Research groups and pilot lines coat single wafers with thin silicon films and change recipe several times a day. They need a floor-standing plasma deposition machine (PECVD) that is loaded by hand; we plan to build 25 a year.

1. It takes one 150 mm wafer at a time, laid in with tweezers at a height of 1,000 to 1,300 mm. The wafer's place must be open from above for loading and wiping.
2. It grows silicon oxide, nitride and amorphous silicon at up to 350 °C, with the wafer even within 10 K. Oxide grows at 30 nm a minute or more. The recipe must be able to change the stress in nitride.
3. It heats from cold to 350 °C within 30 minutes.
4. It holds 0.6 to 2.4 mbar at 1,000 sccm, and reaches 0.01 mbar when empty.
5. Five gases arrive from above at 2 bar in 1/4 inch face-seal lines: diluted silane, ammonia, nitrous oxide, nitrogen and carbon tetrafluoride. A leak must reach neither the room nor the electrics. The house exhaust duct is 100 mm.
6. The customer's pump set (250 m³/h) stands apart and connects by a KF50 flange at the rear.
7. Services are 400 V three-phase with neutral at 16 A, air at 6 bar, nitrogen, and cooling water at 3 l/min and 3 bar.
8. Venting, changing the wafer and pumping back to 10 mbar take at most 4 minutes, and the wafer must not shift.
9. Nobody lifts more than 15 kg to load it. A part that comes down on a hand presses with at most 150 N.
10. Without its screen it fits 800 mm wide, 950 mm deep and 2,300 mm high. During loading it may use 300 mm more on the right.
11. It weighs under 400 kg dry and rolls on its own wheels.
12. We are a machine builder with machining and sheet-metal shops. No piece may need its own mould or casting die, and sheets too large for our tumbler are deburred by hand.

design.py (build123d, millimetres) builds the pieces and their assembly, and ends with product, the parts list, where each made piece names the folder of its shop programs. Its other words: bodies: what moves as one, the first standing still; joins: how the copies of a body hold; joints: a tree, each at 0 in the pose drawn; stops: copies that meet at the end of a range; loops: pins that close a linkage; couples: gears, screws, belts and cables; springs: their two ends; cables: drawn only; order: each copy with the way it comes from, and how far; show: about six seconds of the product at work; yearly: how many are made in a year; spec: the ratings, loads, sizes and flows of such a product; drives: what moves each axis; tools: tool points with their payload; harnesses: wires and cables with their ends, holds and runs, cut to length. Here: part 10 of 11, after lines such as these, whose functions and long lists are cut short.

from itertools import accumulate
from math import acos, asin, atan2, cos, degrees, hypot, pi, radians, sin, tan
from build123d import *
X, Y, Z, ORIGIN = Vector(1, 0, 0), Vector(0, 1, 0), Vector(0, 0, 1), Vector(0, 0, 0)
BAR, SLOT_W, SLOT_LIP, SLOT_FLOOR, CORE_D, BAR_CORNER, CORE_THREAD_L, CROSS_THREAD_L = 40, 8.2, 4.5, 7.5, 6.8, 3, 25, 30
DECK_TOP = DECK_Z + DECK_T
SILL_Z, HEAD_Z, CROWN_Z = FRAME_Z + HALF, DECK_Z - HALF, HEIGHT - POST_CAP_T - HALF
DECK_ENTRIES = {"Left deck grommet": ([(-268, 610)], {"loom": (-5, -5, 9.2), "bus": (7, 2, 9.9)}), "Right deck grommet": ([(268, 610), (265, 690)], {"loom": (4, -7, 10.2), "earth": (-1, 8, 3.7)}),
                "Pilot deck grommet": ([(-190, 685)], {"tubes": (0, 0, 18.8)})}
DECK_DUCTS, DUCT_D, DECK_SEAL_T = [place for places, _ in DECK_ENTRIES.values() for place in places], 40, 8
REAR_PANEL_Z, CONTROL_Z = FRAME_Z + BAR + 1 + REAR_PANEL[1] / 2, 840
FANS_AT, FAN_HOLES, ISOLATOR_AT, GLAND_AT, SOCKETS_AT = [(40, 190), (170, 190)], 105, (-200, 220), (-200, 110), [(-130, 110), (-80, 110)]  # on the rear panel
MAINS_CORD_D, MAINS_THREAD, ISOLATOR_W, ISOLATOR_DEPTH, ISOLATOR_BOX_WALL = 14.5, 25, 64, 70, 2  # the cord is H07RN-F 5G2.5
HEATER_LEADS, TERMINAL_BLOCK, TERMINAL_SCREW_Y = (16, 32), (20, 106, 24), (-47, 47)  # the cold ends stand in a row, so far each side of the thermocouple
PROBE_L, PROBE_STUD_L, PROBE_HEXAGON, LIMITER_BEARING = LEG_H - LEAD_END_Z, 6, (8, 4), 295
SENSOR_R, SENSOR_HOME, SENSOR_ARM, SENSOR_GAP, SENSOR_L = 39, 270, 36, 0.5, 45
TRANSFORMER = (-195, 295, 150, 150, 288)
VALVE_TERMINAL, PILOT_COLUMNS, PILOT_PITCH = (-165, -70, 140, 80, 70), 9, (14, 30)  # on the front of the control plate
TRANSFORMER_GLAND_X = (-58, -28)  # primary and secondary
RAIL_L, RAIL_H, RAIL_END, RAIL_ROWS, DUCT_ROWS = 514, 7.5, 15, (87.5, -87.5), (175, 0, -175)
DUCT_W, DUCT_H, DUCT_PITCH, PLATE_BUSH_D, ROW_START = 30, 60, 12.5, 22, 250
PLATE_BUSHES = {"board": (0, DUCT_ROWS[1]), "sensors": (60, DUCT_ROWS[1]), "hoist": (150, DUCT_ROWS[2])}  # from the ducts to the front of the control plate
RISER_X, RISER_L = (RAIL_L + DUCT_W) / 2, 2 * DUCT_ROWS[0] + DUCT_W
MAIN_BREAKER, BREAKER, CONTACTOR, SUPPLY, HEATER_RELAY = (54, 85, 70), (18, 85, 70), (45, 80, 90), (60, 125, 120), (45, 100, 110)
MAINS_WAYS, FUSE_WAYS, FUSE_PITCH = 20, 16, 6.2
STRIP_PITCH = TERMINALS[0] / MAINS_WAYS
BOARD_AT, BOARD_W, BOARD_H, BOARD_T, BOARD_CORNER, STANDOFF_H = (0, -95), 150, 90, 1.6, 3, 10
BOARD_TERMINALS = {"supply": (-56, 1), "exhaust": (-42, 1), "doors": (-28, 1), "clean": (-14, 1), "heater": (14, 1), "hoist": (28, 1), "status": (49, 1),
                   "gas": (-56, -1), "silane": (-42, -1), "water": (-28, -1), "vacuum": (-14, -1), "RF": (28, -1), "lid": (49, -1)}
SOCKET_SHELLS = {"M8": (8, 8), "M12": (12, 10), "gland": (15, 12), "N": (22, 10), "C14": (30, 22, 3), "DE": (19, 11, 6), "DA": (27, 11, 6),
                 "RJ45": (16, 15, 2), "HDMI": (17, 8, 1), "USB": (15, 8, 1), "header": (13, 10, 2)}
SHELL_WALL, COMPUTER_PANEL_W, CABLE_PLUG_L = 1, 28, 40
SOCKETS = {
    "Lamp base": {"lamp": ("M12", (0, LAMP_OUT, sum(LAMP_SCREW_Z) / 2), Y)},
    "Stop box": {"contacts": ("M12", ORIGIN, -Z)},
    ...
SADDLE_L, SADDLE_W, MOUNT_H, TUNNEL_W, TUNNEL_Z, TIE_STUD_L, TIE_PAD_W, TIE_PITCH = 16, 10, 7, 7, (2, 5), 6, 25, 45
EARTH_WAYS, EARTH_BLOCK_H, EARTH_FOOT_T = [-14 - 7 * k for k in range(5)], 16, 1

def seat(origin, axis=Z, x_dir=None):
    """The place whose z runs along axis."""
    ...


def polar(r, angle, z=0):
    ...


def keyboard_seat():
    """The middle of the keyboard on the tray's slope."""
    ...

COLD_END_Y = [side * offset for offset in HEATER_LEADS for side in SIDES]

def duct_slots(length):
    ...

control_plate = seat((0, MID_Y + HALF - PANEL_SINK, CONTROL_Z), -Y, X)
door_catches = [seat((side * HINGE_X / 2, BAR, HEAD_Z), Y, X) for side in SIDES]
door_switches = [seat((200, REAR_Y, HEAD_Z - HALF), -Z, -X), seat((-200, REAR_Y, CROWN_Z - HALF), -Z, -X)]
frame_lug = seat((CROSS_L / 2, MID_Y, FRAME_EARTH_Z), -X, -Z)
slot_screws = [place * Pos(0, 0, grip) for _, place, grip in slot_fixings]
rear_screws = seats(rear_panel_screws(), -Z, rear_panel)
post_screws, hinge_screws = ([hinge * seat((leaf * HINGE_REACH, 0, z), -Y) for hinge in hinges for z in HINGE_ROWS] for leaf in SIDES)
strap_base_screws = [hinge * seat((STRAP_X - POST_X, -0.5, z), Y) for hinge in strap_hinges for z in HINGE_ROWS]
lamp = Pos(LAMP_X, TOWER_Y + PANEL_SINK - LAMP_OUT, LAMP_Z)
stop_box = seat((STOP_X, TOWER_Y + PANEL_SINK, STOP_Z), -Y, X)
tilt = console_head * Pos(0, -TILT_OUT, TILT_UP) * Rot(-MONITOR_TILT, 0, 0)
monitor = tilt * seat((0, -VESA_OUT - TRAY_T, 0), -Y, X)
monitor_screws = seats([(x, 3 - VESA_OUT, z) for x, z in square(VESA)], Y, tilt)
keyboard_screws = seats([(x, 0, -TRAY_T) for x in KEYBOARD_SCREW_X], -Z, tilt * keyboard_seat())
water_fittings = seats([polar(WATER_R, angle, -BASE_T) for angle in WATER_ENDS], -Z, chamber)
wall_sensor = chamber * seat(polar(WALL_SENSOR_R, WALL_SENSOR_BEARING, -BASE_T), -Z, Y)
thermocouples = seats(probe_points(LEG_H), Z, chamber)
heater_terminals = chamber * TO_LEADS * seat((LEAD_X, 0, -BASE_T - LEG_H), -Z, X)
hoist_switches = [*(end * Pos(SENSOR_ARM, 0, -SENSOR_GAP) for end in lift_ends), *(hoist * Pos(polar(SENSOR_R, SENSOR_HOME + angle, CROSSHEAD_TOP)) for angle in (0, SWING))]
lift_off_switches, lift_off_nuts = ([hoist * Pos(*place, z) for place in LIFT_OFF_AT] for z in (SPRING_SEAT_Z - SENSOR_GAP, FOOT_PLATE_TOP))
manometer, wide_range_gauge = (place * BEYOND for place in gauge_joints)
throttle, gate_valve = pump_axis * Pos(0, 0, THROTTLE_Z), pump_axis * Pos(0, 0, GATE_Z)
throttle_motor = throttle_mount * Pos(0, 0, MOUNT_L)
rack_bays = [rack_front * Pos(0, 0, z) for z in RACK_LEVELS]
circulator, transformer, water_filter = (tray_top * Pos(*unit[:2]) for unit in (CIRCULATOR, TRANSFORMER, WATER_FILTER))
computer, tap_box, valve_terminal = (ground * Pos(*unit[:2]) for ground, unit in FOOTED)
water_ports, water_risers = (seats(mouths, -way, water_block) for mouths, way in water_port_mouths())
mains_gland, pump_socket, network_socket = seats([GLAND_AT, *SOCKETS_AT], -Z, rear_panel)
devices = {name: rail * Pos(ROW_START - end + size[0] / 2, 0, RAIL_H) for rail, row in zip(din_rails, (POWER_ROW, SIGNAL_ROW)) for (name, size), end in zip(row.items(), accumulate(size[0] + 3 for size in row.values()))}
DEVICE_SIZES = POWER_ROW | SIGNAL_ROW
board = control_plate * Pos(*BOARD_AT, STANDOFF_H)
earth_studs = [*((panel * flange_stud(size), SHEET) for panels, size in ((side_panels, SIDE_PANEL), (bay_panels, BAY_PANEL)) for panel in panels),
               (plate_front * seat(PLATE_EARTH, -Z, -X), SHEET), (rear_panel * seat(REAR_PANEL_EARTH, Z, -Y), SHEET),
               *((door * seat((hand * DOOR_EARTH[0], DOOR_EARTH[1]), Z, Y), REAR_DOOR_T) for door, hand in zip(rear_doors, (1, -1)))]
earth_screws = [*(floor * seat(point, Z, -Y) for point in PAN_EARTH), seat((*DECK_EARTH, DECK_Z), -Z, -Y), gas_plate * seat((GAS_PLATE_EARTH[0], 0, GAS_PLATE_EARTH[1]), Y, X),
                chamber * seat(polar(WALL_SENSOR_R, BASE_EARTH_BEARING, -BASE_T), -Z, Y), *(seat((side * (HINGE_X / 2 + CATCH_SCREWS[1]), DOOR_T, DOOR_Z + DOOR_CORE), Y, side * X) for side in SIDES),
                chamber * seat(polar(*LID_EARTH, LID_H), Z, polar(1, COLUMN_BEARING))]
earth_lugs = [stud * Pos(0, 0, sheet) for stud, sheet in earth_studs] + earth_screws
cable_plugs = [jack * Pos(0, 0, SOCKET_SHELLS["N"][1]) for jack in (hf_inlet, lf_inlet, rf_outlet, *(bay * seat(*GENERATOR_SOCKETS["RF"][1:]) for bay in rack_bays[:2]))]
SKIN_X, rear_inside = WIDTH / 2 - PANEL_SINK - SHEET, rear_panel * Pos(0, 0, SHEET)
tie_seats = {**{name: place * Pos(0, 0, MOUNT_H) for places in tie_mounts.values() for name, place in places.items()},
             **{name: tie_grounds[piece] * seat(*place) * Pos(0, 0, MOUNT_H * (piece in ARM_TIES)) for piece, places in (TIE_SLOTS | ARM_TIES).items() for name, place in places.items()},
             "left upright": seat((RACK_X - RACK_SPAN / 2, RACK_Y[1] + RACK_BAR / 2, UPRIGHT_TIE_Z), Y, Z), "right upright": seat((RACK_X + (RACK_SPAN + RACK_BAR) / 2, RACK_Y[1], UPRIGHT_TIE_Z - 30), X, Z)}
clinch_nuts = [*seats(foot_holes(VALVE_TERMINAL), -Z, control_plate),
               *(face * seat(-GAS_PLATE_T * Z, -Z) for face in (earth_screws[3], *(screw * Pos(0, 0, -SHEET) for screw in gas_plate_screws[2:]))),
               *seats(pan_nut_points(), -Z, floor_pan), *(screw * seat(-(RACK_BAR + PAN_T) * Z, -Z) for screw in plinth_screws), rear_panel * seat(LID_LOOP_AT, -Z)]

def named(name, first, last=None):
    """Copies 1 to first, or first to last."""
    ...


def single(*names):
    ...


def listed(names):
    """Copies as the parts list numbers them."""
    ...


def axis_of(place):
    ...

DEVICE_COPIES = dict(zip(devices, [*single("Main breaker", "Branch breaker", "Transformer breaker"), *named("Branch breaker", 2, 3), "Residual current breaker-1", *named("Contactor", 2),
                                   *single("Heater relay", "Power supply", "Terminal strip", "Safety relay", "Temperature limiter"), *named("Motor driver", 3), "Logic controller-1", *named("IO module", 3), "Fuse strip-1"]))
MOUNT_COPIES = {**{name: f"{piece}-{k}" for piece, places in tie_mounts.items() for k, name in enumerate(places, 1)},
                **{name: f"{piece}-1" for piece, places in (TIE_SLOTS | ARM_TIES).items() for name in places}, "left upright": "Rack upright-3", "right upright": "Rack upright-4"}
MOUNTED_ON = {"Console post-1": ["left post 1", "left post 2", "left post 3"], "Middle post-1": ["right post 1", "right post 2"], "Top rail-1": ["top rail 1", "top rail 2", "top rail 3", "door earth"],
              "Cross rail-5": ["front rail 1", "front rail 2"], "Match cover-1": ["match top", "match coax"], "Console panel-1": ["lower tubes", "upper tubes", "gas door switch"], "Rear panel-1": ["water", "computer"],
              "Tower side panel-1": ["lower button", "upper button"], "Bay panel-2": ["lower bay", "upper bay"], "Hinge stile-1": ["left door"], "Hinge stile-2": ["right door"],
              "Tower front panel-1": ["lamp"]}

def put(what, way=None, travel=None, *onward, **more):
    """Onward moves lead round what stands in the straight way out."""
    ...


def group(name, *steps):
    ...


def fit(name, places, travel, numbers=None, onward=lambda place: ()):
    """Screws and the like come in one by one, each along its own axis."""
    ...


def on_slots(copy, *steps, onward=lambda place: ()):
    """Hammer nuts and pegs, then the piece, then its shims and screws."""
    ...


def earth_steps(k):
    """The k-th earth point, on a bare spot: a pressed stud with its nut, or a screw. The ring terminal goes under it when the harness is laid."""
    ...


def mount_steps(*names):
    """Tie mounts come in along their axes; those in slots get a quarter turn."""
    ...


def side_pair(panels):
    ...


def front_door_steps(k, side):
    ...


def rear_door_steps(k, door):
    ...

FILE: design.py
SKIN_STEPS = [
    # The looms are laid while the cabinet is still open on all sides; then the ducts are closed
    put(named("Duct cover", 3), Y, 80, -40 * Z, 100 * Y), put(named("Riser cover", 2), Y, 20),
    group("water manifold", put("Water manifold-1"), put(named("Bonded seal", 4), -Y, 10), put(single("Water solenoid", "Water plunger"), -Y, 25),
          put(single("Water gauge", "Needle valve", "Flow switch"), -Y, 70), *fit("Water fitting", water_fittings + water_ports + water_risers, 10, range(3, 7))),
    group("rear panel", put("Rear panel-1"), *earth_steps(6), put(["Cable gland-1", *named("Panel socket", 2), f"Clinch nut-{len(clinch_nuts)}"], Y, 30), *mount_steps("lid loop", *MOUNTED_ON["Rear panel-1"]), put(["Mains gland nut-1", *named("Gland nut", 2)], -Y, 30),
          put(named("Fan", 2), -Y, 40), put(single("Isolator body", "Isolator handle"), -Y, 40), put("Isolator box-1", -Y, ISOLATOR_DEPTH + 10), put("@water manifold", -Y, 100), put("Splash hood-1", -Y, 20),
          *fit("Rear screw", rear_screws, 15), put(named("Hood nut", 2), -Y, 15, -30 * Z)),
    *on_slots("Rear panel-1", put("@rear panel", Y, 100), onward=lambda screw: (-25 * Y, (CONTROL_Z - screw.position.Z) * Z)),
    *side_pair(named("Side panel", 2)),
    *front_door_steps(1, -1), *front_door_steps(2, 1), *rear_door_steps(1, "Control door"), *rear_door_steps(2, "Gas door"),
    *fit("Hinge screw", hinge_screws, 20), *fit("Post screw", post_screws + strap_base_screws, 25),
    put([f"Console {part}-1" for part in ("bracket", "shoulder", "upper link", "lower link", "elbow", "forearm", "head", "plate")], -X, 30), put(named("Console screw", 2), -X, 40),
    put("Keyboard tray-1", axis_of(monitor), 20), put(single("Monitor", "Monitor screen"), axis_of(monitor), 20), *fit("Monitor screw", monitor_screws, 14),
    put("Keyboard-1", axis_of(tilt * keyboard_seat()), 20), *fit("Keyboard screw", keyboard_screws, 15), put("Console grommet-1", -X, 10),
]


# ---------------------------------------------------------------- Wiring
# Supplies
#   400 V, 3 x 16 A: rear gland, isolator, main breaker, two contactors in series, branch breakers, mains strip
#   230 V, behind the contactors: heater relay and transformer (L1, 13 A); at 10 A each HF generator, circulator with a 30 mA trip (L2), LF generator with match controller (L3)
#   Mains strip: line, neutral and earth for each of MAINS_LOADS, and five more earths between and after them. Plug-in bridges join the earths, the neutrals but the circulator's, and the lines of LF generator and match controller
#   24 V, 20 A, from the supply ahead of the contactors (L3), each branch by its fuse in FUSES; its 0 V is earthed at one point
#   Air, 6 bar: roof inlet, regulator, valve terminal. Nitrogen, 2 bar: roof inlet, regulator, then purge valve to the manifold, and vent valve behind its orifice
#   Water, 3 l/min: rear inlet, solenoid valve, gauge, filter, the circulator's cooling coil, flow switch, needle valve, rear outlet. Closed loop at 60 C: circulator, chamber base
#   Earth: from the mains strip to control plate, rear panel, rear doors, gas plate, deck, chamber base, lid and two blocks on the floor pan;
#   from these to frame, side panels and front doors. Tower and console hold no mains
# Loads and inputs
#   A bus in the lower rail links the controller with its three modules, which it also feeds, and with the drivers and the safety relay; whatever frees a drive is wired
#   Lift actuator, swing motor with its brake, throttle motor: their three drivers; the safety relay frees the hoist only while both its buttons are held, and either lift-off switch reverses it
#   Heaters: heater relay, transformer, terminal block under the chamber base. The controller pulses the relay by an isolated output, which the interlock board feeds
#   Control thermocouple and wall sensor: analogue module. Second thermocouple: limiter. Silane detector, stop button, hoist buttons, both lift-off switches and four door contacts: safety relay. Relay and limiter each drop a contactor
#   Lid-down, vacuum, water and exhaust switches: interlock board, which feeds the gas, final and silane pilots, RF enable, heater output and hoist enable
#   Lid-up, home and out switches, gate's reed switches, leak sensor, circulator's flow contact, board's status: input module. Lamp, fans, water solenoid, the pump set's socket: output module
#   Tuning motors, their potentiometers and the RF detector: match controller
#   Two CAN lines, each with the controller in its middle and the terminators of its last units switched on: flow controllers and manometer; generators, valve terminal and wide-range gauge
#   Gate, both bypass valves, vent, gauge, purge, gas and final valves: air from the valve terminal

TOP, BOTTOM, LEFT, RIGHT = 1, -1, -1, 1
DUCT_Y, SIGNAL_PITCH, TIER_PITCH, BUSH_REACH, TIE_GAP = control_plate.position.Y, 2.5, 6, 20, 0.3
HOIST_CONDUIT, CORD_COIL_AT, CORD_COIL_R = 12, (150, 1150), 300
MAINS_LOADS = {"transformer": 9, "circulator": 3.5, "HF generator": 3, "LF generator": 4, "match controller": 0.5}  # amps, in the order of the mains strip
LOAD_WAYS, MORE_EARTH_WAYS, SUPPLY_AMPS = dict(zip(MAINS_LOADS, (0, 3, 7, 12, 15))), (6, 10, 11, 18, 19), 1.5
PHASES = {"L1": ("brown", MAINS_LOADS["transformer"]), "L2": ("black", MAINS_LOADS["circulator"] + MAINS_LOADS["HF generator"]),
          "L3": ("grey", MAINS_LOADS["LF generator"] + MAINS_LOADS["match controller"] + SUPPLY_AMPS)}
# The 24 V branches in the order of their strip: fuse and load in amps
FUSES = {"outputs": (3.15, 1.2), "controller": (1, 0.6), "bus 1": (3.15, 1.8), "bus 2": (2, 0.6), "throttle driver": (2, 1), "swing driver": (2, 1.1), "lift driver": (4, 2.5),
         "safety relay": (2, 1), "computer": (5, 2.5), "board": (1, 0.4)}

# Cables: kind, diameter, and each core's pin at the plug with its colour
CORD_CORES, M12_CORES = {"L": "brown", "N": "blue", "PE": "green-yellow"}, {1: "brown", 2: "white", 3: "blue", 4: "black"}
SENSOR_CORES = {pin: M12_CORES[pin] for pin in (1, 4, 3)}  # supply, signal, 0 V, as IEC 60947-5-2 has them
DIN_COLOURS = ("white", "brown", "green", "yellow", "grey", "pink", "blue", "red", "black", "violet", "grey-pink", "red-blue")
SUPPLY_CORD = ("5x2.5 black rubber cable", MAINS_CORD_D, {**{phase: colour for phase, (colour, _) in PHASES.items()}, "N": "blue", "PE": "green-yellow"})
UNIT_CORD, TRANSFORMER_CORD = ("3x1 black cable", 6.3, CORD_CORES), ("3x1.5 black cable", 7.1, CORD_CORES)
HEATER_CABLE = ("4x1.5 white silicone cable", 8.3, {1: "brown", 2: "black", 3: "grey", 4: "blue"})
CONTACT_CABLE, COIL_CABLE = (("2x0.25 grey cable", 3.8, cores) for cores in ({1: "brown", 4: "black"}, {4: "black", 3: "blue"}))
SENSOR_LEAD, MOVING_SENSOR_LEAD, SENSOR_CABLE = ("3x0.14 grey cable", 3.5, SENSOR_CORES), ("3x0.14 grey robot cable", 3, SENSOR_CORES), ("3x0.25 grey cable", 4.1, SENSOR_CORES)
SAFETY_CABLE, LAMP_CABLE, VACUUM_CABLE = ("4x0.25 grey cable", 4.4, M12_CORES), ("5x0.25 grey cable", 4.8, M12_CORES | {5: "grey"}), ("2x0.5 violet cable", 5, CONTACT_CABLE[2])
LIFT_CABLE, SWING_CABLE, STEPPER_CABLE = ("4x0.5 grey robot cable", 5.7, M12_CORES), ("4x0.34 grey robot cable", 4.7, M12_CORES), ("4x0.34 grey screened cable", 5.2, M12_CORES)
ENCODER_CABLE, MATCH_CABLE = ((kind, d, dict(enumerate(DIN_COLOURS, 1))) for kind, d in (("6x0.14 grey screened cable, twisted pairs", 5), ("12x0.25 grey screened cable", 7.9)))
BUS_CABLE = ("4x0.34 violet screened data cable, twisted pairs", 5.5, {2: "red", 3: "black", 4: "white", 5: "blue"})  # CiA 303-1 on M12
RACK_BUS_CABLE = ("3x0.25 violet screened data cable, twisted", 4.8, {3: "black", 7: "white", 2: "blue"})  # CiA 303-1 on D-sub 9
ENABLE_CABLE, COMPUTER_CABLE = ("2x0.25 grey screened cable", 4.4, {1: "brown", 9: "white"}), ("2x0.75 grey cable", 5.6, {1: "brown", 2: "blue"})
THERMOCOUPLE_LEAD, PT100_LEAD = ("2x0.22 green screened PTFE cable, type K", 3, {1: "green", 3: "white"}), ("3x0.14 grey screened PTFE cable", 3, {1: "white", 2: "red", 3: "red"})
EXTENSION_CABLE = ("2x0.22 green screened cable, type KX", 4, THERMOCOUPLE_LEAD[2])
COAX, LID_COAX = ("brown PTFE coax RG-400", 5, {}), ("brown PTFE coax", 8, {})
PATCH_CABLE, VIDEO_CABLE, CONSOLE_CABLE, KEYBOARD_CABLE = ("grey Cat6", 5, {}), ("grey HDMI cable", 5.5, {}), ("black USB cable, powered 12 V", 4.5, {}), ("black USB cable", 3, {})
PILOT_TUBE, AIR_TUBE, WATER_TUBE = ("grey PU hose 4x2.5", 4, {}), ("grey PU hose 6x4", 6, {}), ("black PA hose 8x6", 8, {})
# Single wires: their diameters by size. 24 V circuits are dark blue, and their 0 V blue-white
WIRE_D = {"4 mm2": 4.2, "2.5 mm2": 3.66, "2.5 mm2 flex": 3.66, "1.5 mm2": 3, "0.75 mm2": 2.33, "AWG24 PTFE": 1, "AWG18 PTFE 600 V": 1.8}
WIRE_COLOURS = SUPPLY_CORD[2] | {"GND": "blue-white"}

# Where each link lies: off the level ducts' middle, off the riser's, and over their floors
LANES = {
    "L1 fused": (2, 0, 40), "L2 fused": (2, 0, 44), "L3 fused": (8, 0, 34), "L1 linked": (-2, 0, 38), "L2 linked": (-6, 0, 50), "L3 linked": (-8, 0, 42), "heater feed": (1, 0, 36),
    "HF feed": (8, 0, 38), "LF feed": (-5, 0, 52), "water feed": (0, 0, 52), "supply feed": (8, 0, 42), "supply line": (1, 0, 52), "supply neutral": (-3, 0, 39), "supply earth": (2, 0, 52),
    "heater line": (11, 0, 44), "pulsed line": (7, 0, 44), "HF line": (7, 0, 48), "LF line": (11, 0, 37), "water neutral": (5, -11, 48), "water line": (4, 0, 39), "24 V feed": (2, 0, 19),
    "0 V feed": (0, 0, 15), "0 V earth": (3, 0, 44), "outputs supply": (5, 0, 15), "controller supply": (5, 0, 26), "throttle driver supply": (-11, 0, 27), "swing driver supply": (5, 0, 50),
    "lift driver supply": (-11, 0, 22), "safety relay supply": (-11, 0, 44), "bus 1 supply": (6, 0, 22), "bus 2 supply": (-1, 0, 22), "limiter supply": (-8, 0, 30), "board supply": (5, -9, 27),
    "first coil feed": (5, 0, 14), "lift enable": (3, 0, 35), "swing enable": (-6, 0, 15), "heater pulse": (9, 0, 15), "first coil": (-2, 0, 25), "first mirror": (-6, 0, 21),
    "second coil": (5, 0, 15), "doors shut": (-3, 0, 31), "clean": (-2, 0, 28), "heater permit": (6, 0, 19), "hoist permit": (-7, 0, 26), "board status": (1, 0, 16), "L1 feed": (4, -3, 43),
    "L2 feed": (9, -9, 44), "L3 feed": (0, -3, 52), "neutral feed": (8, -7, 52), "main earth": (11, -11, 26), "transformer cord": (-9, 7, 37), "circulator cord": (-6, 3, 43),
    "circulator flow": (7, 11, 30), "left pan earth": (-9, 9, 52), "HF generator cord": (-10, -4, 36), "LF generator cord": (-10, -7, 44), "match controller cord": (-6, 9, 40),
    "right pan earth": (-11, -4, 14), "deck earth": (-7, 0, 45), "chamber earth": (7, 0, 15), "gas plate earth": (9, -11, 14), "gas door earth": (-4, 0, 52), "control door earth": (1, 0, 30),
    "rear panel earth": (-3, 9, 52), "left door": (11, -11, 15), "right door": (8, -11, 20), "control probe": (-11, -11, 34), "limit probe": (4, -11, 48), "throttle motor": (-10, -10, 39),
    "throttle encoder": (-10, -10, 16), "manometer": (10, 3, 18), "wall sensor": (-2, 0, 20), "gate reeds": (-3, 0, 23), "lid up": (-7, 0, 31), "stop button": (-3, -7, 25), "lamp": (-6, -5, 34),
    "hoist button 1": (3, -10, 32), "hoist button 2": (11, -8, 27), "silane detector": (9, 3, 23), "exhaust switch": (1, 11, 23), "control door": (2, 7, 22), "lift motor": (-5, 0, 49),
    "swing motor": (2, 0, 46), "lid home": (-6, 0, 19), "lid out": (0, 0, 18), "lift-off": (11, 0, 31), "second lift-off": (7, 0, 31), "valve bus": (-6, 0, 15), "water solenoid": (-5, 0, 39), "leak sensor": (0, 0, 14),
    "pump set": (-1, 0, 39), "fan 1": (-8, 0, 14), "fan 2": (10, 0, 14), "computer supply": (0, 0, 36), "generator bus": (-11, 0, 18), "lid earth": (1, 9, 17), "flow bus": (10, 6, 48),
    "gas door": (5, -4, 16)
}
# The free lengths of each harness's runs in their order, but for those that go straight from hold to hold
FREE_LENGTHS = {
    "Matching network": [20, 38, 110, 70, 85, 70, 60, 55, 110, 145, 85], "Panel mains": [220, 220, 208, 122, 114, 110, 196, 182, 196, 148, 182, 305, 111, 110, 260, 181, 403, 422, 663, 333, 120],
    "Panel 24 V": [102, 128, 137, 134, 247, 378, 386, 441, 504, 257, 296, 68, 679], "Panel control": [74, 116, 159, 109, 169, 207, 244, 346, 186, 189, 287, 176],
    "Water tubes": [505, 585, 870, 795, 780], "Vacuum pilots": [235, 360, 250, 435, 525],
    "Gas panel": [185, 265, 192, 205, 300, 212, 185, 215, 51, 185, 47, 51, 185, 47, 51, 185, 47, 51, 190, 305, 145, 200, 140, 200, 51, 140, 47, 51, 140, 47, 51, 140, 47, 51, 145, 165, 155, 280, 110, 495, 375, 446, 210, 305, 317, 150, 250, 325, 325, 325, 325, 260, 140],
    "Mains feed": [494, 180, 524, 510, 924, 939], "Left power": [625, 110, 235, 646, 125, 225, 488, 255, 698, 175, 180, 150, 90, 175, 420, 155],
    "Right power": [328, 145, 230, 303, 160, 304, 260, 331, 210, 180, 180, 155, 90, 175, 420, 155], "Heaters": [335, 195, 365], "Earths": [197, 362, 221, 225, 285, 505, 656, 440, 528],
    "Chamber": [506, 160, 66, 517, 315, 61, 909, 115, 426, 215, 676, 90, 260, 667, 225, 476, 200], "Probe tails": [270, 290], "Sensors": [210, 210, 208, 195, 222, 170, 240],
    "Left tower": [275, 38, 195, 781, 300, 165], "Right tower": [770, 120, 160, 772, 160, 770, 345, 90, 648, 145, 784, 190], "Hoist": [526, 400, 320, 489, 160, 280, 180, 115, 330, 160],
    "Lift-off": [730, 735], "Gauges": [215, 245, 270, 200, 370, 445, 175, 190, 345, 150, 205], "Rack signals": [292, 205, 290, 260, 155, 270, 320], "Coaxial leads": [430, 455, 250, 110, 105, 390],
    "Lid": [360, 695, 335, 633, 230], "Water signals": [426, 240, 396, 260, 425, 235, 470], "Computer": [95, 275, 80, 95, 130, 410, 230, 380, 195, 260, 160], "Supply cord": [29, 3240, 115, 180],
    "Console": [230, 215, 275, 265, 300, 90, 470, 310, 205, 315, 105]
}

# Panels and doors come after the looms; the ends and holds on each are made when it is on
SKIN_GROUPS = {copy: "@" + step["group"] for step in SKIN_STEPS for inner in step.get("steps", ()) for copy in inner["put"]}
FITTED_LATE = {copy: SKIN_GROUPS.get(name, name) for copy, name in SKIN_GROUPS.items()}
PANEL_WIRED, FIELD_WIRED = "Interlock board-1", "Hose end-2"


def end(name, copy, by, place, **more):
    """A plug or wire ends: the way out is the place's z, and the pins stand along its x, or across an angled plug's exit."""
    out = place.z_axis.direction
    return {"end": name, "on": listed([copy])[0], "by": by, "at": place.position, "out": out, "row": out.cross(more["exit"]) if "exit" in more else place.x_axis.direction, **more}


def plug(name, copy, place, socket, by, **more):
    """On one of a bought unit's SOCKETS."""
    kind, foot, way = SOCKETS[copy.rpartition("-")[0]][socket]
    mouth = seat(Vector(foot) + SOCKET_SHELLS[kind][-1] * way, way, Z if way.X else X)
    return end(name, copy, by, place * mouth, **more)


def coaxial_plug(name, k):
    """The k-th N plug; its pin is soldered on."""
    return end(name, f"Cable plug-{k}", "solder", cable_plugs[k - 1] * Pos(0, 0, CABLE_PLUG_L))


def switch_lead(name, k):
    return end(name, f"Hoist switch-{k}", "lead", [*hoist_switches, *lift_off_switches][k - 1] * seat(-SENSOR_L * Z, -Z))


def earth_ring(name, k, way=None):
    """Under the nut or screw of the k-th earth point."""
    lug, screw = earth_lugs[k - 1], k - len(earth_studs)
    return end(name, f"Earth screw-{screw}" if screw > 0 else f"Earth stud-{k}", "ring M5", seat(lug.position, way or lug.x_axis.direction, lug.z_axis.direction))


def earth_clamp(k, way):
    return end(f"earth block {k} way {way + 1}", f"Earth block-{k}", "ferrule", earth_screws[k - 1] * Pos(EARTH_WAYS[way], 0, EARTH_BLOCK_H))


def on_board(name):
    """The last stretch to a terminal of the interlock board, which is wired before its cover goes on."""
    x, edge = BOARD_TERMINALS[name]
    mouth = board * Pos(x, edge * BOARD_H / 2, BOARD_T + 3)
    return [mouth.position + 22 * edge * Z, {"end": f"board {name}", "board": "Interlock board-1", "ref": f"J{list(BOARD_TERMINALS).index(name) + 1}", "after": PANEL_WIRED}]

def tie(name, bridge=0):
    return {"hold": f"{name} tie" + f" {bridge}" * bool(bridge), "tie": MOUNT_COPIES[name], "seat": tie_seats[name] * Pos(bridge * TIE_PITCH, 0)}


def grip(name, copy, place):
    return {"hold": name, "by": copy, "at": place.position, "along": place.z_axis.direction}


def through_deck(grommet, bore, k=1):
    places, bores = DECK_ENTRIES[grommet]
    return grip(f"deck {bore} {k}", f"{grommet}-{k}", Pos(*places[k - 1], DECK_TOP + 2 - DECK_SEAL_T / 2) * Pos(bores[bore][:2]))


def fork(name, at, along):
    return {"hold": f"{name} fork", "at": Vector(at), "along": Vector(along).normalized()}


# A link enters and leaves the ducts by a gate: a rail device's clamps, a slot, a riser's end or a grommet in the control plate
def slot_near(x):
    """Of two slots that are about as near, the right one."""
    return max(slot for slot in duct_slots(RAIL_L) if slot < x + 0.6 * DUCT_PITCH)


def clamp(device, edge, x=None, pitch=STRIP_PITCH, row=X):
    """On the upper or lower edge of a rail device, on the tier at which its link lies."""
    middle = devices[device].position
    return {"gate": "clamp", "device": device, "edge": edge, "x": x or slot_near(middle.X), "duct": middle.Z + edge * RAIL_ROWS[0], "pitch": pitch, "row": row}


def terminal(device, edge, way, **more):
    """The clamps in line with one of the slots that face the device."""
    return clamp(device, edge, [x for x in duct_slots(RAIL_L) if abs(x - devices[device].position.X) < DEVICE_SIZES[device][0] / 2 - 2][way], SIGNAL_PITCH) | {"more": more}


def pole(device, edge, phase):
    k = list(PHASES).index(phase)
    return clamp(device, edge, slot_near(devices[device].position.X + BREAKER[0] * (k - 1))) if device == "main breaker" else terminal(device, edge, k)


def strip_x(way):
    return devices["mains strip"].position.X + STRIP_PITCH * (way - (MAINS_WAYS - 1) / 2)


def mains_way(edge, load, *cores):
    x = strip_x(LOAD_WAYS[load] + sum(list(CORD_CORES).index(core) for core in cores) / len(cores))
    return clamp("mains strip", edge, slot_near(x) if cores[1:] else x)


def earth_way(edge, k):
    return clamp("mains strip", edge, strip_x(MORE_EARTH_WAYS[k]))


def fuse_way(edge, way):
    """A fuse's clamp, and under it that of the 0 V tier."""
    return clamp("24 V strip", edge, devices["24 V strip"].position.X + FUSE_PITCH * (way - (FUSE_WAYS - 1) / 2), TIER_PITCH, -Y)


def fused(branch):
    return fuse_way(BOTTOM, list(FUSES).index(branch))


def outlet(edge, x, reach=50):
    """An outer slot of the top or the bottom duct, and how far the link goes straight on from the duct's middle."""
    return {"gate": "slot", "x": slot_near(x), "duct": CONTROL_Z + edge * DUCT_ROWS[0], "z": CONTROL_Z + edge * (DUCT_ROWS[0] + reach)}


def riser(side, edge, reach=0):
    return {"gate": "riser", "x": side * RISER_X, "z": CONTROL_Z + edge * (RISER_L / 2 + reach)}


def bush(name, aside):
    x, row = PLATE_BUSHES[name]
    return {"gate": "bush", "x": x + aside, "duct": CONTROL_Z + row}


def gate_way(name, gate):
    """From a gate to the link's lane."""
    across, aside, rise = LANES.get(name, (0, 0, 30))
    x, y = gate["x"], DUCT_Y + rise
    if gate["gate"] == "riser":
        return [Vector(x + aside, y, gate["z"])]
    lane = Vector(x, y, gate["duct"] + across)
    if gate["gate"] != "clamp":
        return [Vector(x, y, gate["z"]) if gate["gate"] == "slot" else Vector(x, DUCT_Y - BUSH_REACH, lane.Z), lane]
    device, edge, slot = gate["device"], gate["edge"], slot_near(x)
    _, height, depth = DEVICE_SIZES[device]
    mouth = Vector(x, min(y, DUCT_Y + RAIL_H + 0.7 * depth - 4), devices[device].position.Z + edge * height / 2)
    step = [Vector(slot, y, gate["duct"] - edge * (DUCT_W / 2 + 4))] * (abs(slot - x) > 1.5)
    return [end(f"{name} at {device}", DEVICE_COPIES[device], "ferrule", seat(mouth, edge * Z, gate["row"]), pitch=gate["pitch"], **gate.get("more", {})), *step, Vector(slot, y, lane.Z)]


def ducted(name, start, finish):
    """Along the level ducts, and between them by the nearer riser."""
    head, tail = gate_way(name, start), gate_way(name, finish)
    side = RIGHT if (finish["x"] if finish["gate"] == "riser" else start["x"] + finish["x"]) > 0 else LEFT
    turns = [way[-1] for way, gate in ((head, start), (tail, finish)) if "duct" in gate and start["duct"] != finish.get("duct")]
    return [*head, *(Vector(side * RISER_X + LANES.get(name, (0, 0, 30))[1], turn.Y, turn.Z) for turn in turns), *tail[::-1][head[-1] == tail[-1]:]]


def link(name, route, **conductors):
    if "gate" in route[0]:
        route = [*ducted(name, *route[:2]), *route[2:]]
    return {"name": name, "route": [item if isinstance(item, dict) else Vector(item) for item in route], **conductors}


def wires(name, size, nets, *route, amps=0.02, cover=None):
    """Single wires that go the same way. Clamps and lugs are marked with their nets."""
    return link(name, route, size=size, nets=nets.split(), amps=amps, cover=cover, across=[WIRE_D[size]] * len(nets.split()))


def earth(name, *route):
    return wires(f"{name} earth", "2.5 mm2 flex", "PE", *route, amps=0)


def cable(name, stock, nets, *route, amps=0.02):
    """Ready-made cables and tubes have no nets."""
    return link(name, route, stock=stock, nets=nets.split(), amps=amps, across=[stock[1]])


def tube(name, stock, start, *way):
    """Between push-in fittings, each given by its copy and place."""
    return cable(name, stock, "", end(f"{name} from", start[0], "fitting", start[1]), *way[:-1], end(f"{name} to", way[-1][0], "fitting", way[-1][1]), amps=0)


def bundle_d(across):
    return max(1.2 * sum(d * d for d in across) ** 0.5, sum(sorted(across)[-2:])) if across[1:] else across[0]


def duct_at(point):
    rows = [k for k, row in enumerate(DUCT_ROWS, 1) if abs(point.Z - CONTROL_Z - row) < DUCT_W / 2]
    if 0 < point.Y - DUCT_Y < DUCT_H and abs(point.Z - CONTROL_Z) < RISER_L / 2:
        return f"Riser duct-{1 + (point.X > 0)}" if abs(point.X) > RAIL_L / 2 else f"Wiring duct-{rows[0]}" if rows else None


def dressing(points, item):
    """A run through the ducts lies in the one that holds most of it, or else is bent by hand; a thick cord or a robot cable finds its own way."""
    springy = item["across"][0] > 6 or "robot" in item.get("stock", [""])[0]
    legs = [(duct_at((a + b) / 2), (b - a).length) for a, b in zip(points, points[1:])]
    inside, duct = max([(sum(length for other, length in legs if other == duct), duct) for duct, _ in legs if duct], default=(0, None))
    return {"in": duct} if inside > 0.52 * sum(length for _, length in legs) else {"dressed": True} if duct and not springy else {}


def harness(name, after, links, covers=None):
    """Links that pass the same two holds share the run between them, whose way the first of them gives. Covers go by the hold or end at which their run stops."""
    nodes, passing, ways, single_wires, cables = {}, {}, {}, [], []
    for item in links:
        stops = [(k, node.get("end") or node["hold"]) for k, node in enumerate(item["route"]) if isinstance(node, dict)]
        for k, stop in stops:
            nodes[stop] = item["route"][k]
            passing.setdefault(stop, []).extend(item["across"])
        for (i, a), (j, b) in zip(stops, stops[1:]):
            if (b, a) not in ways:
                ways.setdefault((a, b), (item["route"][i + 1:j], (covers or {}).get(b) or item.get("cover"), item))
        first, last = stops[0][1], stops[-1][1]
        loads = {net: 0 if net == "PE" else item["amps"] for net in item["nets"]}
        if "size" in item:
            single_wires += [[net, *(f"{stop}.{pin_of(nodes[stop], net, k, k)}" for stop in (first, last)), f"{item['size']} {WIRE_COLOURS.get(net.split('_')[0], 'dark blue')}", amps]
                             for k, (net, amps) in enumerate(loads.items(), 1)]
        else:
            kind, d, colours = item["stock"]
            cores = [[net, *(pin_of(nodes[stop], net, k, pin) for stop in (first, last)), colour, amps] for k, ((net, amps), (pin, colour)) in enumerate(zip(loads.items(), colours.items()), 1)]
            cables.append({"kind": kind, "d": d, "from": first, "to": last, **({"cores": cores} if cores else {"amps": item["amps"]})})
    ends, holds, runs = {}, {}, []
    for stop, node in nodes.items():
        entry = {key: value for key, value in node.items() if key not in ("end", "hold", "seat")}
        if "seat" in node:
            conduit = any(stop in pair and "conduit" in (cover or "") for pair, (_, cover, _) in ways.items())
            entry |= {"at": (node["seat"] * Pos(0, 0, (HOIST_CONDUIT + 4 if conduit else bundle_d(passing[stop])) / 2 + TIE_GAP)).position, "along": node["seat"].x_axis.direction}
        if after == FIELD_WIRED and node.get("on", node.get("tie")) in FITTED_LATE:
            entry["after"] = FITTED_LATE[node.get("on", node.get("tie"))]
        if node.get("by", "").startswith(("M8", "M12", "D-sub", "C13", "RJ45")):
            entry["keyed"] = f"a sleeve marked {stop}"
        (ends if "end" in node else holds)[stop] = entry
    lengths = iter(FREE_LENGTHS.get(name, ()))
    for (a, b), (points, cover, item) in ways.items():
        line = [point for point in ((ends | holds)[a].get("at"), *points, (ends | holds)[b].get("at")) if point is not None]
        taut = not points and all(stop in holds and "fork" not in stop for stop in (a, b))
        length = round((line[1] - line[0]).length, 1) if taut else next(lengths, 0)
        runs.append({"via": [a, length, *points, b], **dressing(line, item), **({"cover": cover} if cover else {})})
    return {"name": name, "after": after, "ends": ends, "holds": holds, "runs": runs, "wires": single_wires, "cables": cables}


def pin_of(node, net, place, pin):
    """A board's terminal takes the cores in their order, a plug at their pins, and a clamp by their nets."""
    return str(place if "board" in node else net if node["by"].split()[0] in ("ferrule", "screw", "solder", "lead", "ring", "strip", "open") else pin)


def branch_net(branch):
    return "24V_" + branch.upper().replace(" ", "_")


def two_channels(name):
    """Two contacts, each between a test pulse and an input of the safety relay."""
    return " ".join(f"{name}_{net}" for net in ("TEST_A", "A", "TEST_B", "B"))


def bus_nets(line):
    return f"24V_BUS_{line} GND CAN{line}_H CAN{line}_L"


def cord(load, stock, nets, *way):
    return cable(f"{load} cord", stock, nets, mains_way(BOTTOM, load, *CORD_CORES), *way, amps=MAINS_LOADS[load])


def air_outlet(column, row):
    return valve_terminal * Pos(PILOT_PITCH[0] * (column - (PILOT_COLUMNS - 1) / 2), PILOT_PITCH[1] * row / 2, VALVE_TERMINAL[4] + 8)


def ahead(place, reach):
    return (place * Pos(0, 0, reach)).position


# The control plate is wired on the bench. Mains wires lie under the ducts' covers, 24 V and signals toward their floors
BRANCHES = {"heater": ("L1", "transformer"), "HF": ("L2", "HF generator"), "LF": ("L3", "LF generator"), "water": ("L2", "circulator")}
BRANCH_AMPS = {name: MAINS_LOADS[load] + MAINS_LOADS["match controller"] * (name == "LF") for name, (_, load) in BRANCHES.items()}
PANEL_MAINS = [
    *(wires(f"{phase} {stage}", "2.5 mm2", f"{phase}_{stage.upper()}", pole(start, edge, phase), pole(finish, edge, phase), amps=amps)
      for stage, start, finish, edge in (("fused", "main breaker", "first contactor", BOTTOM), ("linked", "first contactor", "second contactor", TOP)) for phase, (_, amps) in PHASES.items()),
    *(wires(f"{name} feed", "2.5 mm2", f"{phase}_SWITCHED", pole("second contactor", BOTTOM, phase), clamp(f"{name} breaker", BOTTOM), amps=BRANCH_AMPS[name])
      for name, (phase, _) in BRANCHES.items()),
    wires("supply feed", "2.5 mm2", "L3_FUSED", pole("first contactor", BOTTOM, "L3"), clamp("supply breaker", BOTTOM), amps=SUPPLY_AMPS),
    wires("supply line", "1.5 mm2", "L3_SUPPLY", clamp("supply breaker", TOP), terminal("supply", TOP, 0), amps=SUPPLY_AMPS),
    wires("supply neutral", "1.5 mm2", "N", mains_way(TOP, "transformer", "N"), terminal("supply", TOP, 1), amps=SUPPLY_AMPS),
    earth("supply", mains_way(TOP, "transformer", "PE"), terminal("supply", TOP, 2)),
    wires("heater line", "2.5 mm2", "L1_HEATER", clamp("heater breaker", TOP), terminal("heater relay", TOP, 0), amps=BRANCH_AMPS["heater"]),
    wires("pulsed line", "2.5 mm2", "L1_PULSED", terminal("heater relay", TOP, 2), mains_way(TOP, "transformer", "L"), amps=BRANCH_AMPS["heater"]),
    *(wires(f"{name} line", "1.5 mm2", f"{BRANCHES[name][0]}_{name}", clamp(f"{name} breaker", TOP), mains_way(TOP, BRANCHES[name][1], "L"), amps=BRANCH_AMPS[name]) for name in ("HF", "LF")),
    wires("water neutral", "2.5 mm2", "N", mains_way(TOP, "match controller", "N"), clamp("water breaker", BOTTOM), amps=BRANCH_AMPS["water"]),
    wires("water line", "1.5 mm2", "L2_WATER N_WATER", clamp("water breaker", TOP, pitch=TIER_PITCH, row=Y), mains_way(TOP, "circulator", "L", "N"), amps=BRANCH_AMPS["water"]),
    earth("plate", gate_way("plate earth", earth_way(TOP, 4))[0], (223, 599, 985), (200, 595, 985), (200, 572, 970), earth_ring("control plate", 5)),
]
PANEL_SUPPLY = [
    *(wires(f"{name} feed", "4 mm2", net, terminal("supply", BOTTOM, output), fuse_way(TOP, way), amps=sum(amps for _, amps in FUSES.values()))
      for name, net, output, way in (("24 V", "24V", 3, 0), ("0 V", "GND", 2, 2))),
    wires("0 V earth", "4 mm2", "PE", earth_way(BOTTOM, 0), fuse_way(TOP, 8), amps=0),
    *(wires(f"{branch} supply", "0.75 mm2", f"{branch_net(branch)} GND", fused(branch), terminal(branch, BOTTOM, -1), amps=FUSES[branch][1]) for branch in FUSES if branch in devices),
    *(wires(f"bus {line} supply", "0.75 mm2", f"24V_BUS_{line}", fused(f"bus {line}"), terminal("controller", BOTTOM, -1 - line), amps=FUSES[f"bus {line}"][1]) for line in (1, 2)),
    wires("limiter supply", "0.75 mm2", "24V_SAFETY_RELAY GND", terminal("safety relay", TOP, 3), terminal("limiter", TOP, 1), amps=0.1),
    wires("board supply", "0.75 mm2", "SUPPLY GND", fused("board"), bush("board", -2), (-56, 551, 842), *on_board("supply"), amps=FUSES["board"][1]),
]
PANEL_CONTROL = [
    *(wires(name, "0.75 mm2", nets, terminal(*start), terminal(*finish), amps=amps) for name, nets, start, finish, amps in (
        ("first coil feed", "K1_FEED", ("safety relay", BOTTOM, 2), ("limiter", BOTTOM, 0), 0.25),
        ("lift enable", "LIFT_ENABLE LIFT_REVERSE", ("safety relay", BOTTOM, 1), ("lift driver", BOTTOM, 0), 0.02),
        ("swing enable", "SWING_ENABLE", ("safety relay", BOTTOM, 1), ("swing driver", BOTTOM, 0), 0.02),
        ("heater pulse", "HEATER_PULSE GND", ("outputs", TOP, 2), ("heater relay", BOTTOM, 1), 0.02),
        ("first coil", "K1_COIL GND", ("limiter", TOP, 1), ("first contactor", BOTTOM, 0), 0.25),
        ("first mirror", "K1_TEST K1_OPEN", ("safety relay", TOP, 3), ("first contactor", BOTTOM, 1), 0.02),
        ("second coil", "K2_COIL GND K2_TEST K2_OPEN", ("safety relay", TOP, 3), ("second contactor", BOTTOM, 0), 0.25))),
    wires("doors shut", "0.75 mm2", "+24V DOORS_COIL", terminal("safety relay", TOP, 2), bush("board", -6), (-28, 551, 836), *on_board("doors")),
    wires("clean", "0.75 mm2", "+24V CLEAN_COIL", terminal("outputs", TOP, 1), bush("board", -2), *on_board("clean")),
    wires("heater permit", "0.75 mm2", "HEATER GND", terminal("outputs", TOP, 1), bush("board", 2), *on_board("heater")),
    wires("hoist permit", "0.75 mm2", "HOIST GND", terminal("lift driver", TOP, 1), bush("board", 0), (28, 551, 838), *on_board("hoist")),
    wires("board status", "0.75 mm2", "LID_OK VACUUM_OK HEATER CLEANING DOORS_OK EXHAUST_OK", terminal("inputs", TOP, 2), bush("board", 5), (49, 551, 842), *on_board("status")),
]

# The supply cord ends in the isolator's sealed box; neutral and earth pass the isolator by terminals of their own
isolator = rear_inside * Pos(*ISOLATOR_AT)
ISOLATOR_PITCH, MAINS_AMPS = 10, max(amps for _, amps in PHASES.values())
cord_strip = {"end": "cord strip", "by": "strip", "at": ahead(mains_gland, -14), "along": -Y}

# Its 3 m lie coiled behind the machine until they are wired to the wall
cord_coil = [Vector(*CORD_COIL_AT, MAINS_CORD_D / 2) + polar(CORD_COIL_R - 4 * k, 30 * k - 90) for k in range(17)]


def isolator_end(name, x):
    return end(name, "Isolator body-1", "ferrule", isolator * seat((x, -ISOLATOR_W / 2, 45), -Y, X), pitch=ISOLATOR_PITCH)


SUPPLY_LINKS = [
    cable("supply cord", SUPPLY_CORD, "L1 L2 L3 N PE", cord_strip, grip("gland", "Cable gland-1", mains_gland * Pos(0, 0, 15)), (-200, 870, 520), (-195, 880, 300), (-150, 870, 50), (-20, 855, 10), *cord_coil[:-1],
          {"end": "wall", "by": "open", "at": cord_coil[-1], "out": (cord_coil[-2] - cord_coil[-1]).normalized()}, amps=MAINS_AMPS),
    wires("cord tails", "2.5 mm2", "L1 L2 L3 N", cord_strip, ahead(mains_gland, -47), isolator_end("isolator in", ISOLATOR_PITCH / 2), amps=MAINS_AMPS, cover="sleeve"),
    # The earth core is the longest, so that it lets go last
    wires("cord earth", "2.5 mm2", "PE", cord_strip, (-206, 715, 520), (-218, 696, 530), (-218, 700, 552), (-218, 735, 562), (-218, 716, 585), isolator_end("isolator earth", -2 * ISOLATOR_PITCH), amps=0),
]
feed_way = [riser(LEFT, BOTTOM), fork("feed", (-268, 620, 605), (0.3, 0, -1)), (-255, 620, 575), (-215, 622, 578), (-200, 635, 618),
            end("isolator out", "Isolator body-1", "ferrule", isolator * seat((0, 9 - ISOLATOR_W / 2, ISOLATOR_DEPTH), Z, X), pitch=ISOLATOR_PITCH)]
FEED_LINKS = [
    *(wires(f"{phase} feed", "2.5 mm2", f"{phase}_ISOLATED", pole("main breaker", TOP, phase), *feed_way, amps=amps) for phase, (_, amps) in PHASES.items()),
    wires("neutral feed", "2.5 mm2", "N", mains_way(TOP, "HF generator", "N"), *feed_way, amps=MAINS_AMPS),
    earth("main", mains_way(TOP, "HF generator", "PE"), *feed_way),
]


def floor_earths(k, hand, side):
    """From a block on the floor pan to bay panel, side panel and front door; the door's wire climbs beside the hinge, so that it twists more than it bends."""
    ties = [tie(f"{hand} floor {j}") for j in (1, 2, 3, 4)]
    return [earth(f"{hand} bay", earth_clamp(k, 4), (side * 280, 645, 172), (side * 300, 690, 165), (side * 314, 695, 128), earth_ring(f"{hand} bay panel", 2 + k, Y)),
            earth(f"{hand} side", earth_clamp(k, 0), (side * 278, 612, 168), (side * 284, 580, 165), (side * 283, 545, 130), *ties[:2], earth_ring(f"{hand} side panel", k, Y)),
            earth(f"{hand} door", earth_clamp(k, 1), (side * 278, 619, 176), (side * 288, 578, 172), (side * 285, 542, 133), *ties, (side * 281, 72, 128), (side * 281, 66, 250), (side * 278, 72, 385), (side * 272, 30, 385),
                  tie(f"{hand} door", 3), tie(f"{hand} door"), (side * 270, 27, 150), (side * 205, 24, 148), earth_ring(f"{hand} door", 13 + k, Vector(side, 0, 0.3).normalized()))]


transformer_glands = [transformer * seat((x, 98, TRANSFORMER[4] + 70), Y) for x in TRANSFORMER_GLAND_X]
left_post = [riser(LEFT, BOTTOM, -45), fork("left riser", (-RISER_X - 2, 592, 645), -Z), *(tie(f"left post {k}") for k in (1, 2, 3))]
left_floor = [*left_post, (-280, 550, 132), *(tie(f"left floor {k}") for k in (1, 2, 3))]
LEFT_POWER = [
    cord("transformer", TRANSFORMER_CORD, "L1_PULSED N PE", *left_post[:3], (-279, 548, 490), (-256, 450, 493), end("transformer", "Terminal box-1", "lead", transformer_glands[0])),
    cord("circulator", UNIT_CORD, "L2_WATER N_WATER PE", *left_floor, (-283, 215, 129), (-322, 185, 150), (-312, 160, 170), plug("circulator", "Circulator-1", circulator, "mains", "lead")),
    cable("circulator flow", ("2x0.25 grey screened cable", 4.4, CONTACT_CABLE[2]), "24V_CONTROLLER LOOP_FLOW", terminal("inputs", TOP, 0), *left_floor, (-286, 212, 132), (-300, 200, 165), (-300, 235, 185), (-285, 225, 200),
          plug("circulator flow", "Circulator-1", circulator, "flow", "M8 3", exit=Y)),
    earth("left pan", earth_way(BOTTOM, 1), *left_post, (-278, 552, 178), (-272, 590, 185), (-277, 627, 195), earth_clamp(1, 2)),
    *floor_earths(1, "left", LEFT),
]
right_post = [riser(RIGHT, BOTTOM, -45), fork("right riser", (RISER_X + 2, 600, 645), -Z), tie("right post 1"), tie("right post 2")]
RIGHT_POWER = [
    cord("HF generator", UNIT_CORD, "L2_HF N PE", *right_post[:3], (284, 535, 440), (286, 510, 370), plug("HF mains", "HF generator-1", rack_bays[1], "mains", "C13", exit=X)),
    cord("LF generator", UNIT_CORD, "L3_LF N PE", *right_post, (284, 545, 285), (284, 510, 243), plug("LF mains", "LF generator-1", rack_bays[0], "mains", "C13", exit=X)),
    cord("match controller", UNIT_CORD, "L3_LF N PE", *right_post[:3], (275, 548, 460), (220, 490, 453), plug("match mains", "Match controller-1", rack_bays[2], "mains", "C13")),
    earth("right pan", earth_way(BOTTOM, 2), *right_post, (280, 580, 260), (278, 628, 200), earth_clamp(2, 2)),
    earth("frame", earth_clamp(2, 3), (282, 634, 185), (290, 595, 188), (292, 552, 180), end("frame", f"Slot screw-{len(slot_screws)}", "ring M5", frame_lug * seat(ORIGIN, X, Z))),
    *floor_earths(2, "right", RIGHT),
]
HEATER_NETS = "OUTER_A INNER_A INNER_B OUTER_B"
heater_entry = heater_terminals * seat((-TERMINAL_BLOCK[0] / 2, 0, TERMINAL_BLOCK[2] - 4), -X, Y)
HEATER_LINKS = [
    cable("heaters", HEATER_CABLE, HEATER_NETS, end("secondary", "Terminal box-1", "lead", transformer_glands[1]), (-225, 435, 497), (-245, 465, 580), (-250, 525, 612), (-249, 561, 662),
          tie("heater low"), tie("heater middle"), tie("heater high"), (-248, 556, 1000), (-242, 515, 1030), (-240, 485, 1070), tie("heater rear"), tie("heater front"), (-232, 125, 1060), (-140, 85, 1015), (-48, 72, 1013),
          end("heaters", "Terminal block-1", "ferrule", heater_entry, pins={net: (heater_entry * Pos(y, 0)).position for net, y in zip(HEATER_NETS.split(), sorted(COLD_END_Y))}), amps=5.7),
]
EARTH_LINKS = [
    earth("deck", earth_way(TOP, 0), outlet(TOP, 181, 65), earth_ring("deck", 11)),
    earth("chamber", mains_way(TOP, "circulator", "PE"), outlet(TOP, 31, 45), earth_ring("chamber base", 13)),
    earth("gas plate", earth_way(TOP, 1), riser(RIGHT, TOP, 15), through_deck("Right deck grommet", "earth"), (262, 616, 1195), earth_ring("gas plate", 12)),
    earth("gas door", earth_way(TOP, 3), outlet(TOP, 219, 40), (219, 698, 1055), (264, 698, 1055), through_deck("Right deck grommet", "earth", 2), (268, 700, 1160), (275, 700, 1290), (270, 715, 1400), (215, 735, 1390), earth_ring("gas door", 8)),
    earth("control door", mains_way(TOP, "match controller", "PE"), outlet(TOP, -231), (-245, 636, 1065), (-286, 642, 1065), tie("door earth"), (-284, 708, 1060), (-278, 700, 960), (-270, 712, 830), (-215, 738, 820),
          earth_ring("control door", 7, -Z)),
    earth("rear panel", earth_way(BOTTOM, 4), riser(RIGHT, BOTTOM, 60), (262, 754, 570), earth_ring("rear panel", 6)),
]


def door_lead(name, k):
    return end(name, f"Door switch-{k}", "lead", door_switches[k - 1] * seat((20, 13, 12), X))


def catch_lead(name, k):
    return end(name, f"Door catch-{k}", "lead", door_catches[k - 1] * seat((-18, 32, -4), -X))


def probe_lead(name, k):
    return end(name, f"Thermocouple-{k}", "lead", thermocouples[k - 1] * seat(-PROBE_L * Z, -Z))


def probe_plug(name, way, **more):
    """The pair lies against the front rail, next to a tie; its contacts are of the type K alloys."""
    return end(f"{name} plug", "Cross rail-5", "M8 3", seat(PROBES[name][2], way, Z), **more)


# Round the chamber. The thermocouples go in with the platen; their tails get a plug when they have passed the base
top_rail = [riser(LEFT, TOP, 35), tie("top rail 1"), tie("top rail 2"), tie("top rail 3"), (-279, 100, 1065), (-262, 60, 1065), tie("front rail 1")]
to_throttle = [*top_rail[:3], (-280, 275, 1062), fork("throttle", (-278, 275, 1000), -Z)]
PROBES = {"control probe": ("analogue", BOTTOM, (-80, BAR + 6, HEAD_Z - 15)), "limit probe": ("limiter", TOP, (20, BAR + 6, HEAD_Z - 15))}  # the input, and where the plug pair lies
PROBE_TAILS = [cable(f"{name} tail", THERMOCOUPLE_LEAD, f"TC{k}+ TC{k}-", probe_lead(name, k), ahead(thermocouples[k - 1], -PROBE_L - 55), Vector(place) + (75, 30, -85), Vector(place) + (62, 0, -20),
                     probe_plug(name, X, mates=f"Chamber.{name} plug", fitted_in_place=True), amps=0) for k, (name, (_, _, place)) in enumerate(PROBES.items(), 1)]
CHAMBER_LINKS = [
    cable("left door", SAFETY_CABLE, two_channels("LEFT_DOOR"), terminal("safety relay", BOTTOM, 0), *top_rail, catch_lead("left catch", 1)),
    cable("right door", SAFETY_CABLE, two_channels("RIGHT_DOOR"), terminal("safety relay", BOTTOM, 0), *top_rail, (-140, 57, 1062), (-60, 58, 1055), (20, 57, 1055), tie("front rail 2"), catch_lead("right catch", 2)),
    *(cable(name, EXTENSION_CABLE, f"TC{k}+ TC{k}-", terminal(device, edge, 0), *top_rail, Vector(place) + (-75, 9, -2), probe_plug(name, -X, mates=f"Probe tails.{name} plug"), amps=0) for k, (name, (device, edge, place)) in enumerate(PROBES.items(), 1)),
    cable("throttle motor", STEPPER_CABLE, "STEP_A+ STEP_A- STEP_B+ STEP_B-", terminal("throttle driver", BOTTOM, 0), *to_throttle, (-274, 290, 925), (-215, 312, 884),
          plug("throttle motor", "Throttle motor case-1", throttle_motor, "motor", "M12 4", exit=polar(1, 135)), amps=1.2),
    cable("throttle encoder", ENCODER_CABLE, "ENC_0V ENC_5V ENC_A+ ENC_A- ENC_B+ ENC_B-", terminal("throttle driver", BOTTOM, 1), *to_throttle, (-276, 256, 895),
          plug("throttle encoder", "Throttle motor case-1", throttle_motor, "encoder", "M12 8", exit=-X)),
    cable("manometer", BUS_CABLE, bus_nets(1), terminal("controller", TOP, 0), *top_rail[:2], (-272, 450, 1050), (-227, 390, 1005), plug("manometer", "Manometer-1", manometer, "bus", "M12 5"), amps=0.8),
]
SENSOR_LINKS = [
    cable("wall sensor", PT100_LEAD, "PT100_A PT100_B PT100_C", terminal("analogue", TOP, 0), bush("sensors", 4), tie("sensors"), (30, 545, 1005), (-28, 480, 1050),
          end("wall sensor", "Wall sensor-1", "lead", wall_sensor * seat((12, 0, 10), X)), amps=0),
    cable("gate reeds", SAFETY_CABLE, "24V_CONTROLLER GATE_SHUT GND GATE_OPEN", terminal("inputs", TOP, 1), bush("sensors", -3), tie("sensors"), (36, 558, 1000), (2, 484, 1000),
          plug("gate reeds", "Gate valve body-1", gate_valve, "reeds", "M8 4")),
    cable("lid up", SENSOR_LEAD, "24V_CONTROLLER LID_UP GND", terminal("inputs", TOP, 1), bush("sensors", -3), tie("sensors"), (45, 548, 1000), (52, 524, 1030), (55, 522, 1072), tie("lid up"),
          (57, 466, 1072), (62, 445, 1046), (110, 400, 1042), (166, 379, 1035), switch_lead("lid up", 2)),
]

# The tower's leads pass the deck in sealed grommets
left_tower = [riser(LEFT, TOP, -20), fork("left tower", (-273, 605, 1060), Z), through_deck("Left deck grommet", "loom")]
LEFT_TOWER = [
    cable("stop button", SAFETY_CABLE, two_channels("STOP"), terminal("safety relay", TOP, 0), *left_tower, (-270, 588, 1145), (-228, 558, 1175), plug("stop button", "Stop box-1", stop_box, "contacts", "M12 4", exit=-Z)),
    cable("lamp", LAMP_CABLE, "LAMP_RED LAMP_AMBER GND LAMP_GREEN LAMP_BLUE", terminal("outputs", BOTTOM, 2), *left_tower, (-275, 596, 1150), (-266, 558, 1230), (-242, 545, 1320), tie("lamp"), tie("lamp", 3),
          plug("lamp", "Lamp base-1", lamp, "lamp", "M12 5", exit=-Z), amps=0.1),
]
right_tower = [riser(RIGHT, TOP), through_deck("Right deck grommet", "loom"), (278, 602, 1145), tie("lower button"), tie("upper button"), tie("upper button", 3), (318, 602, 1765), (220, 610, 1772), tie("detectors")]
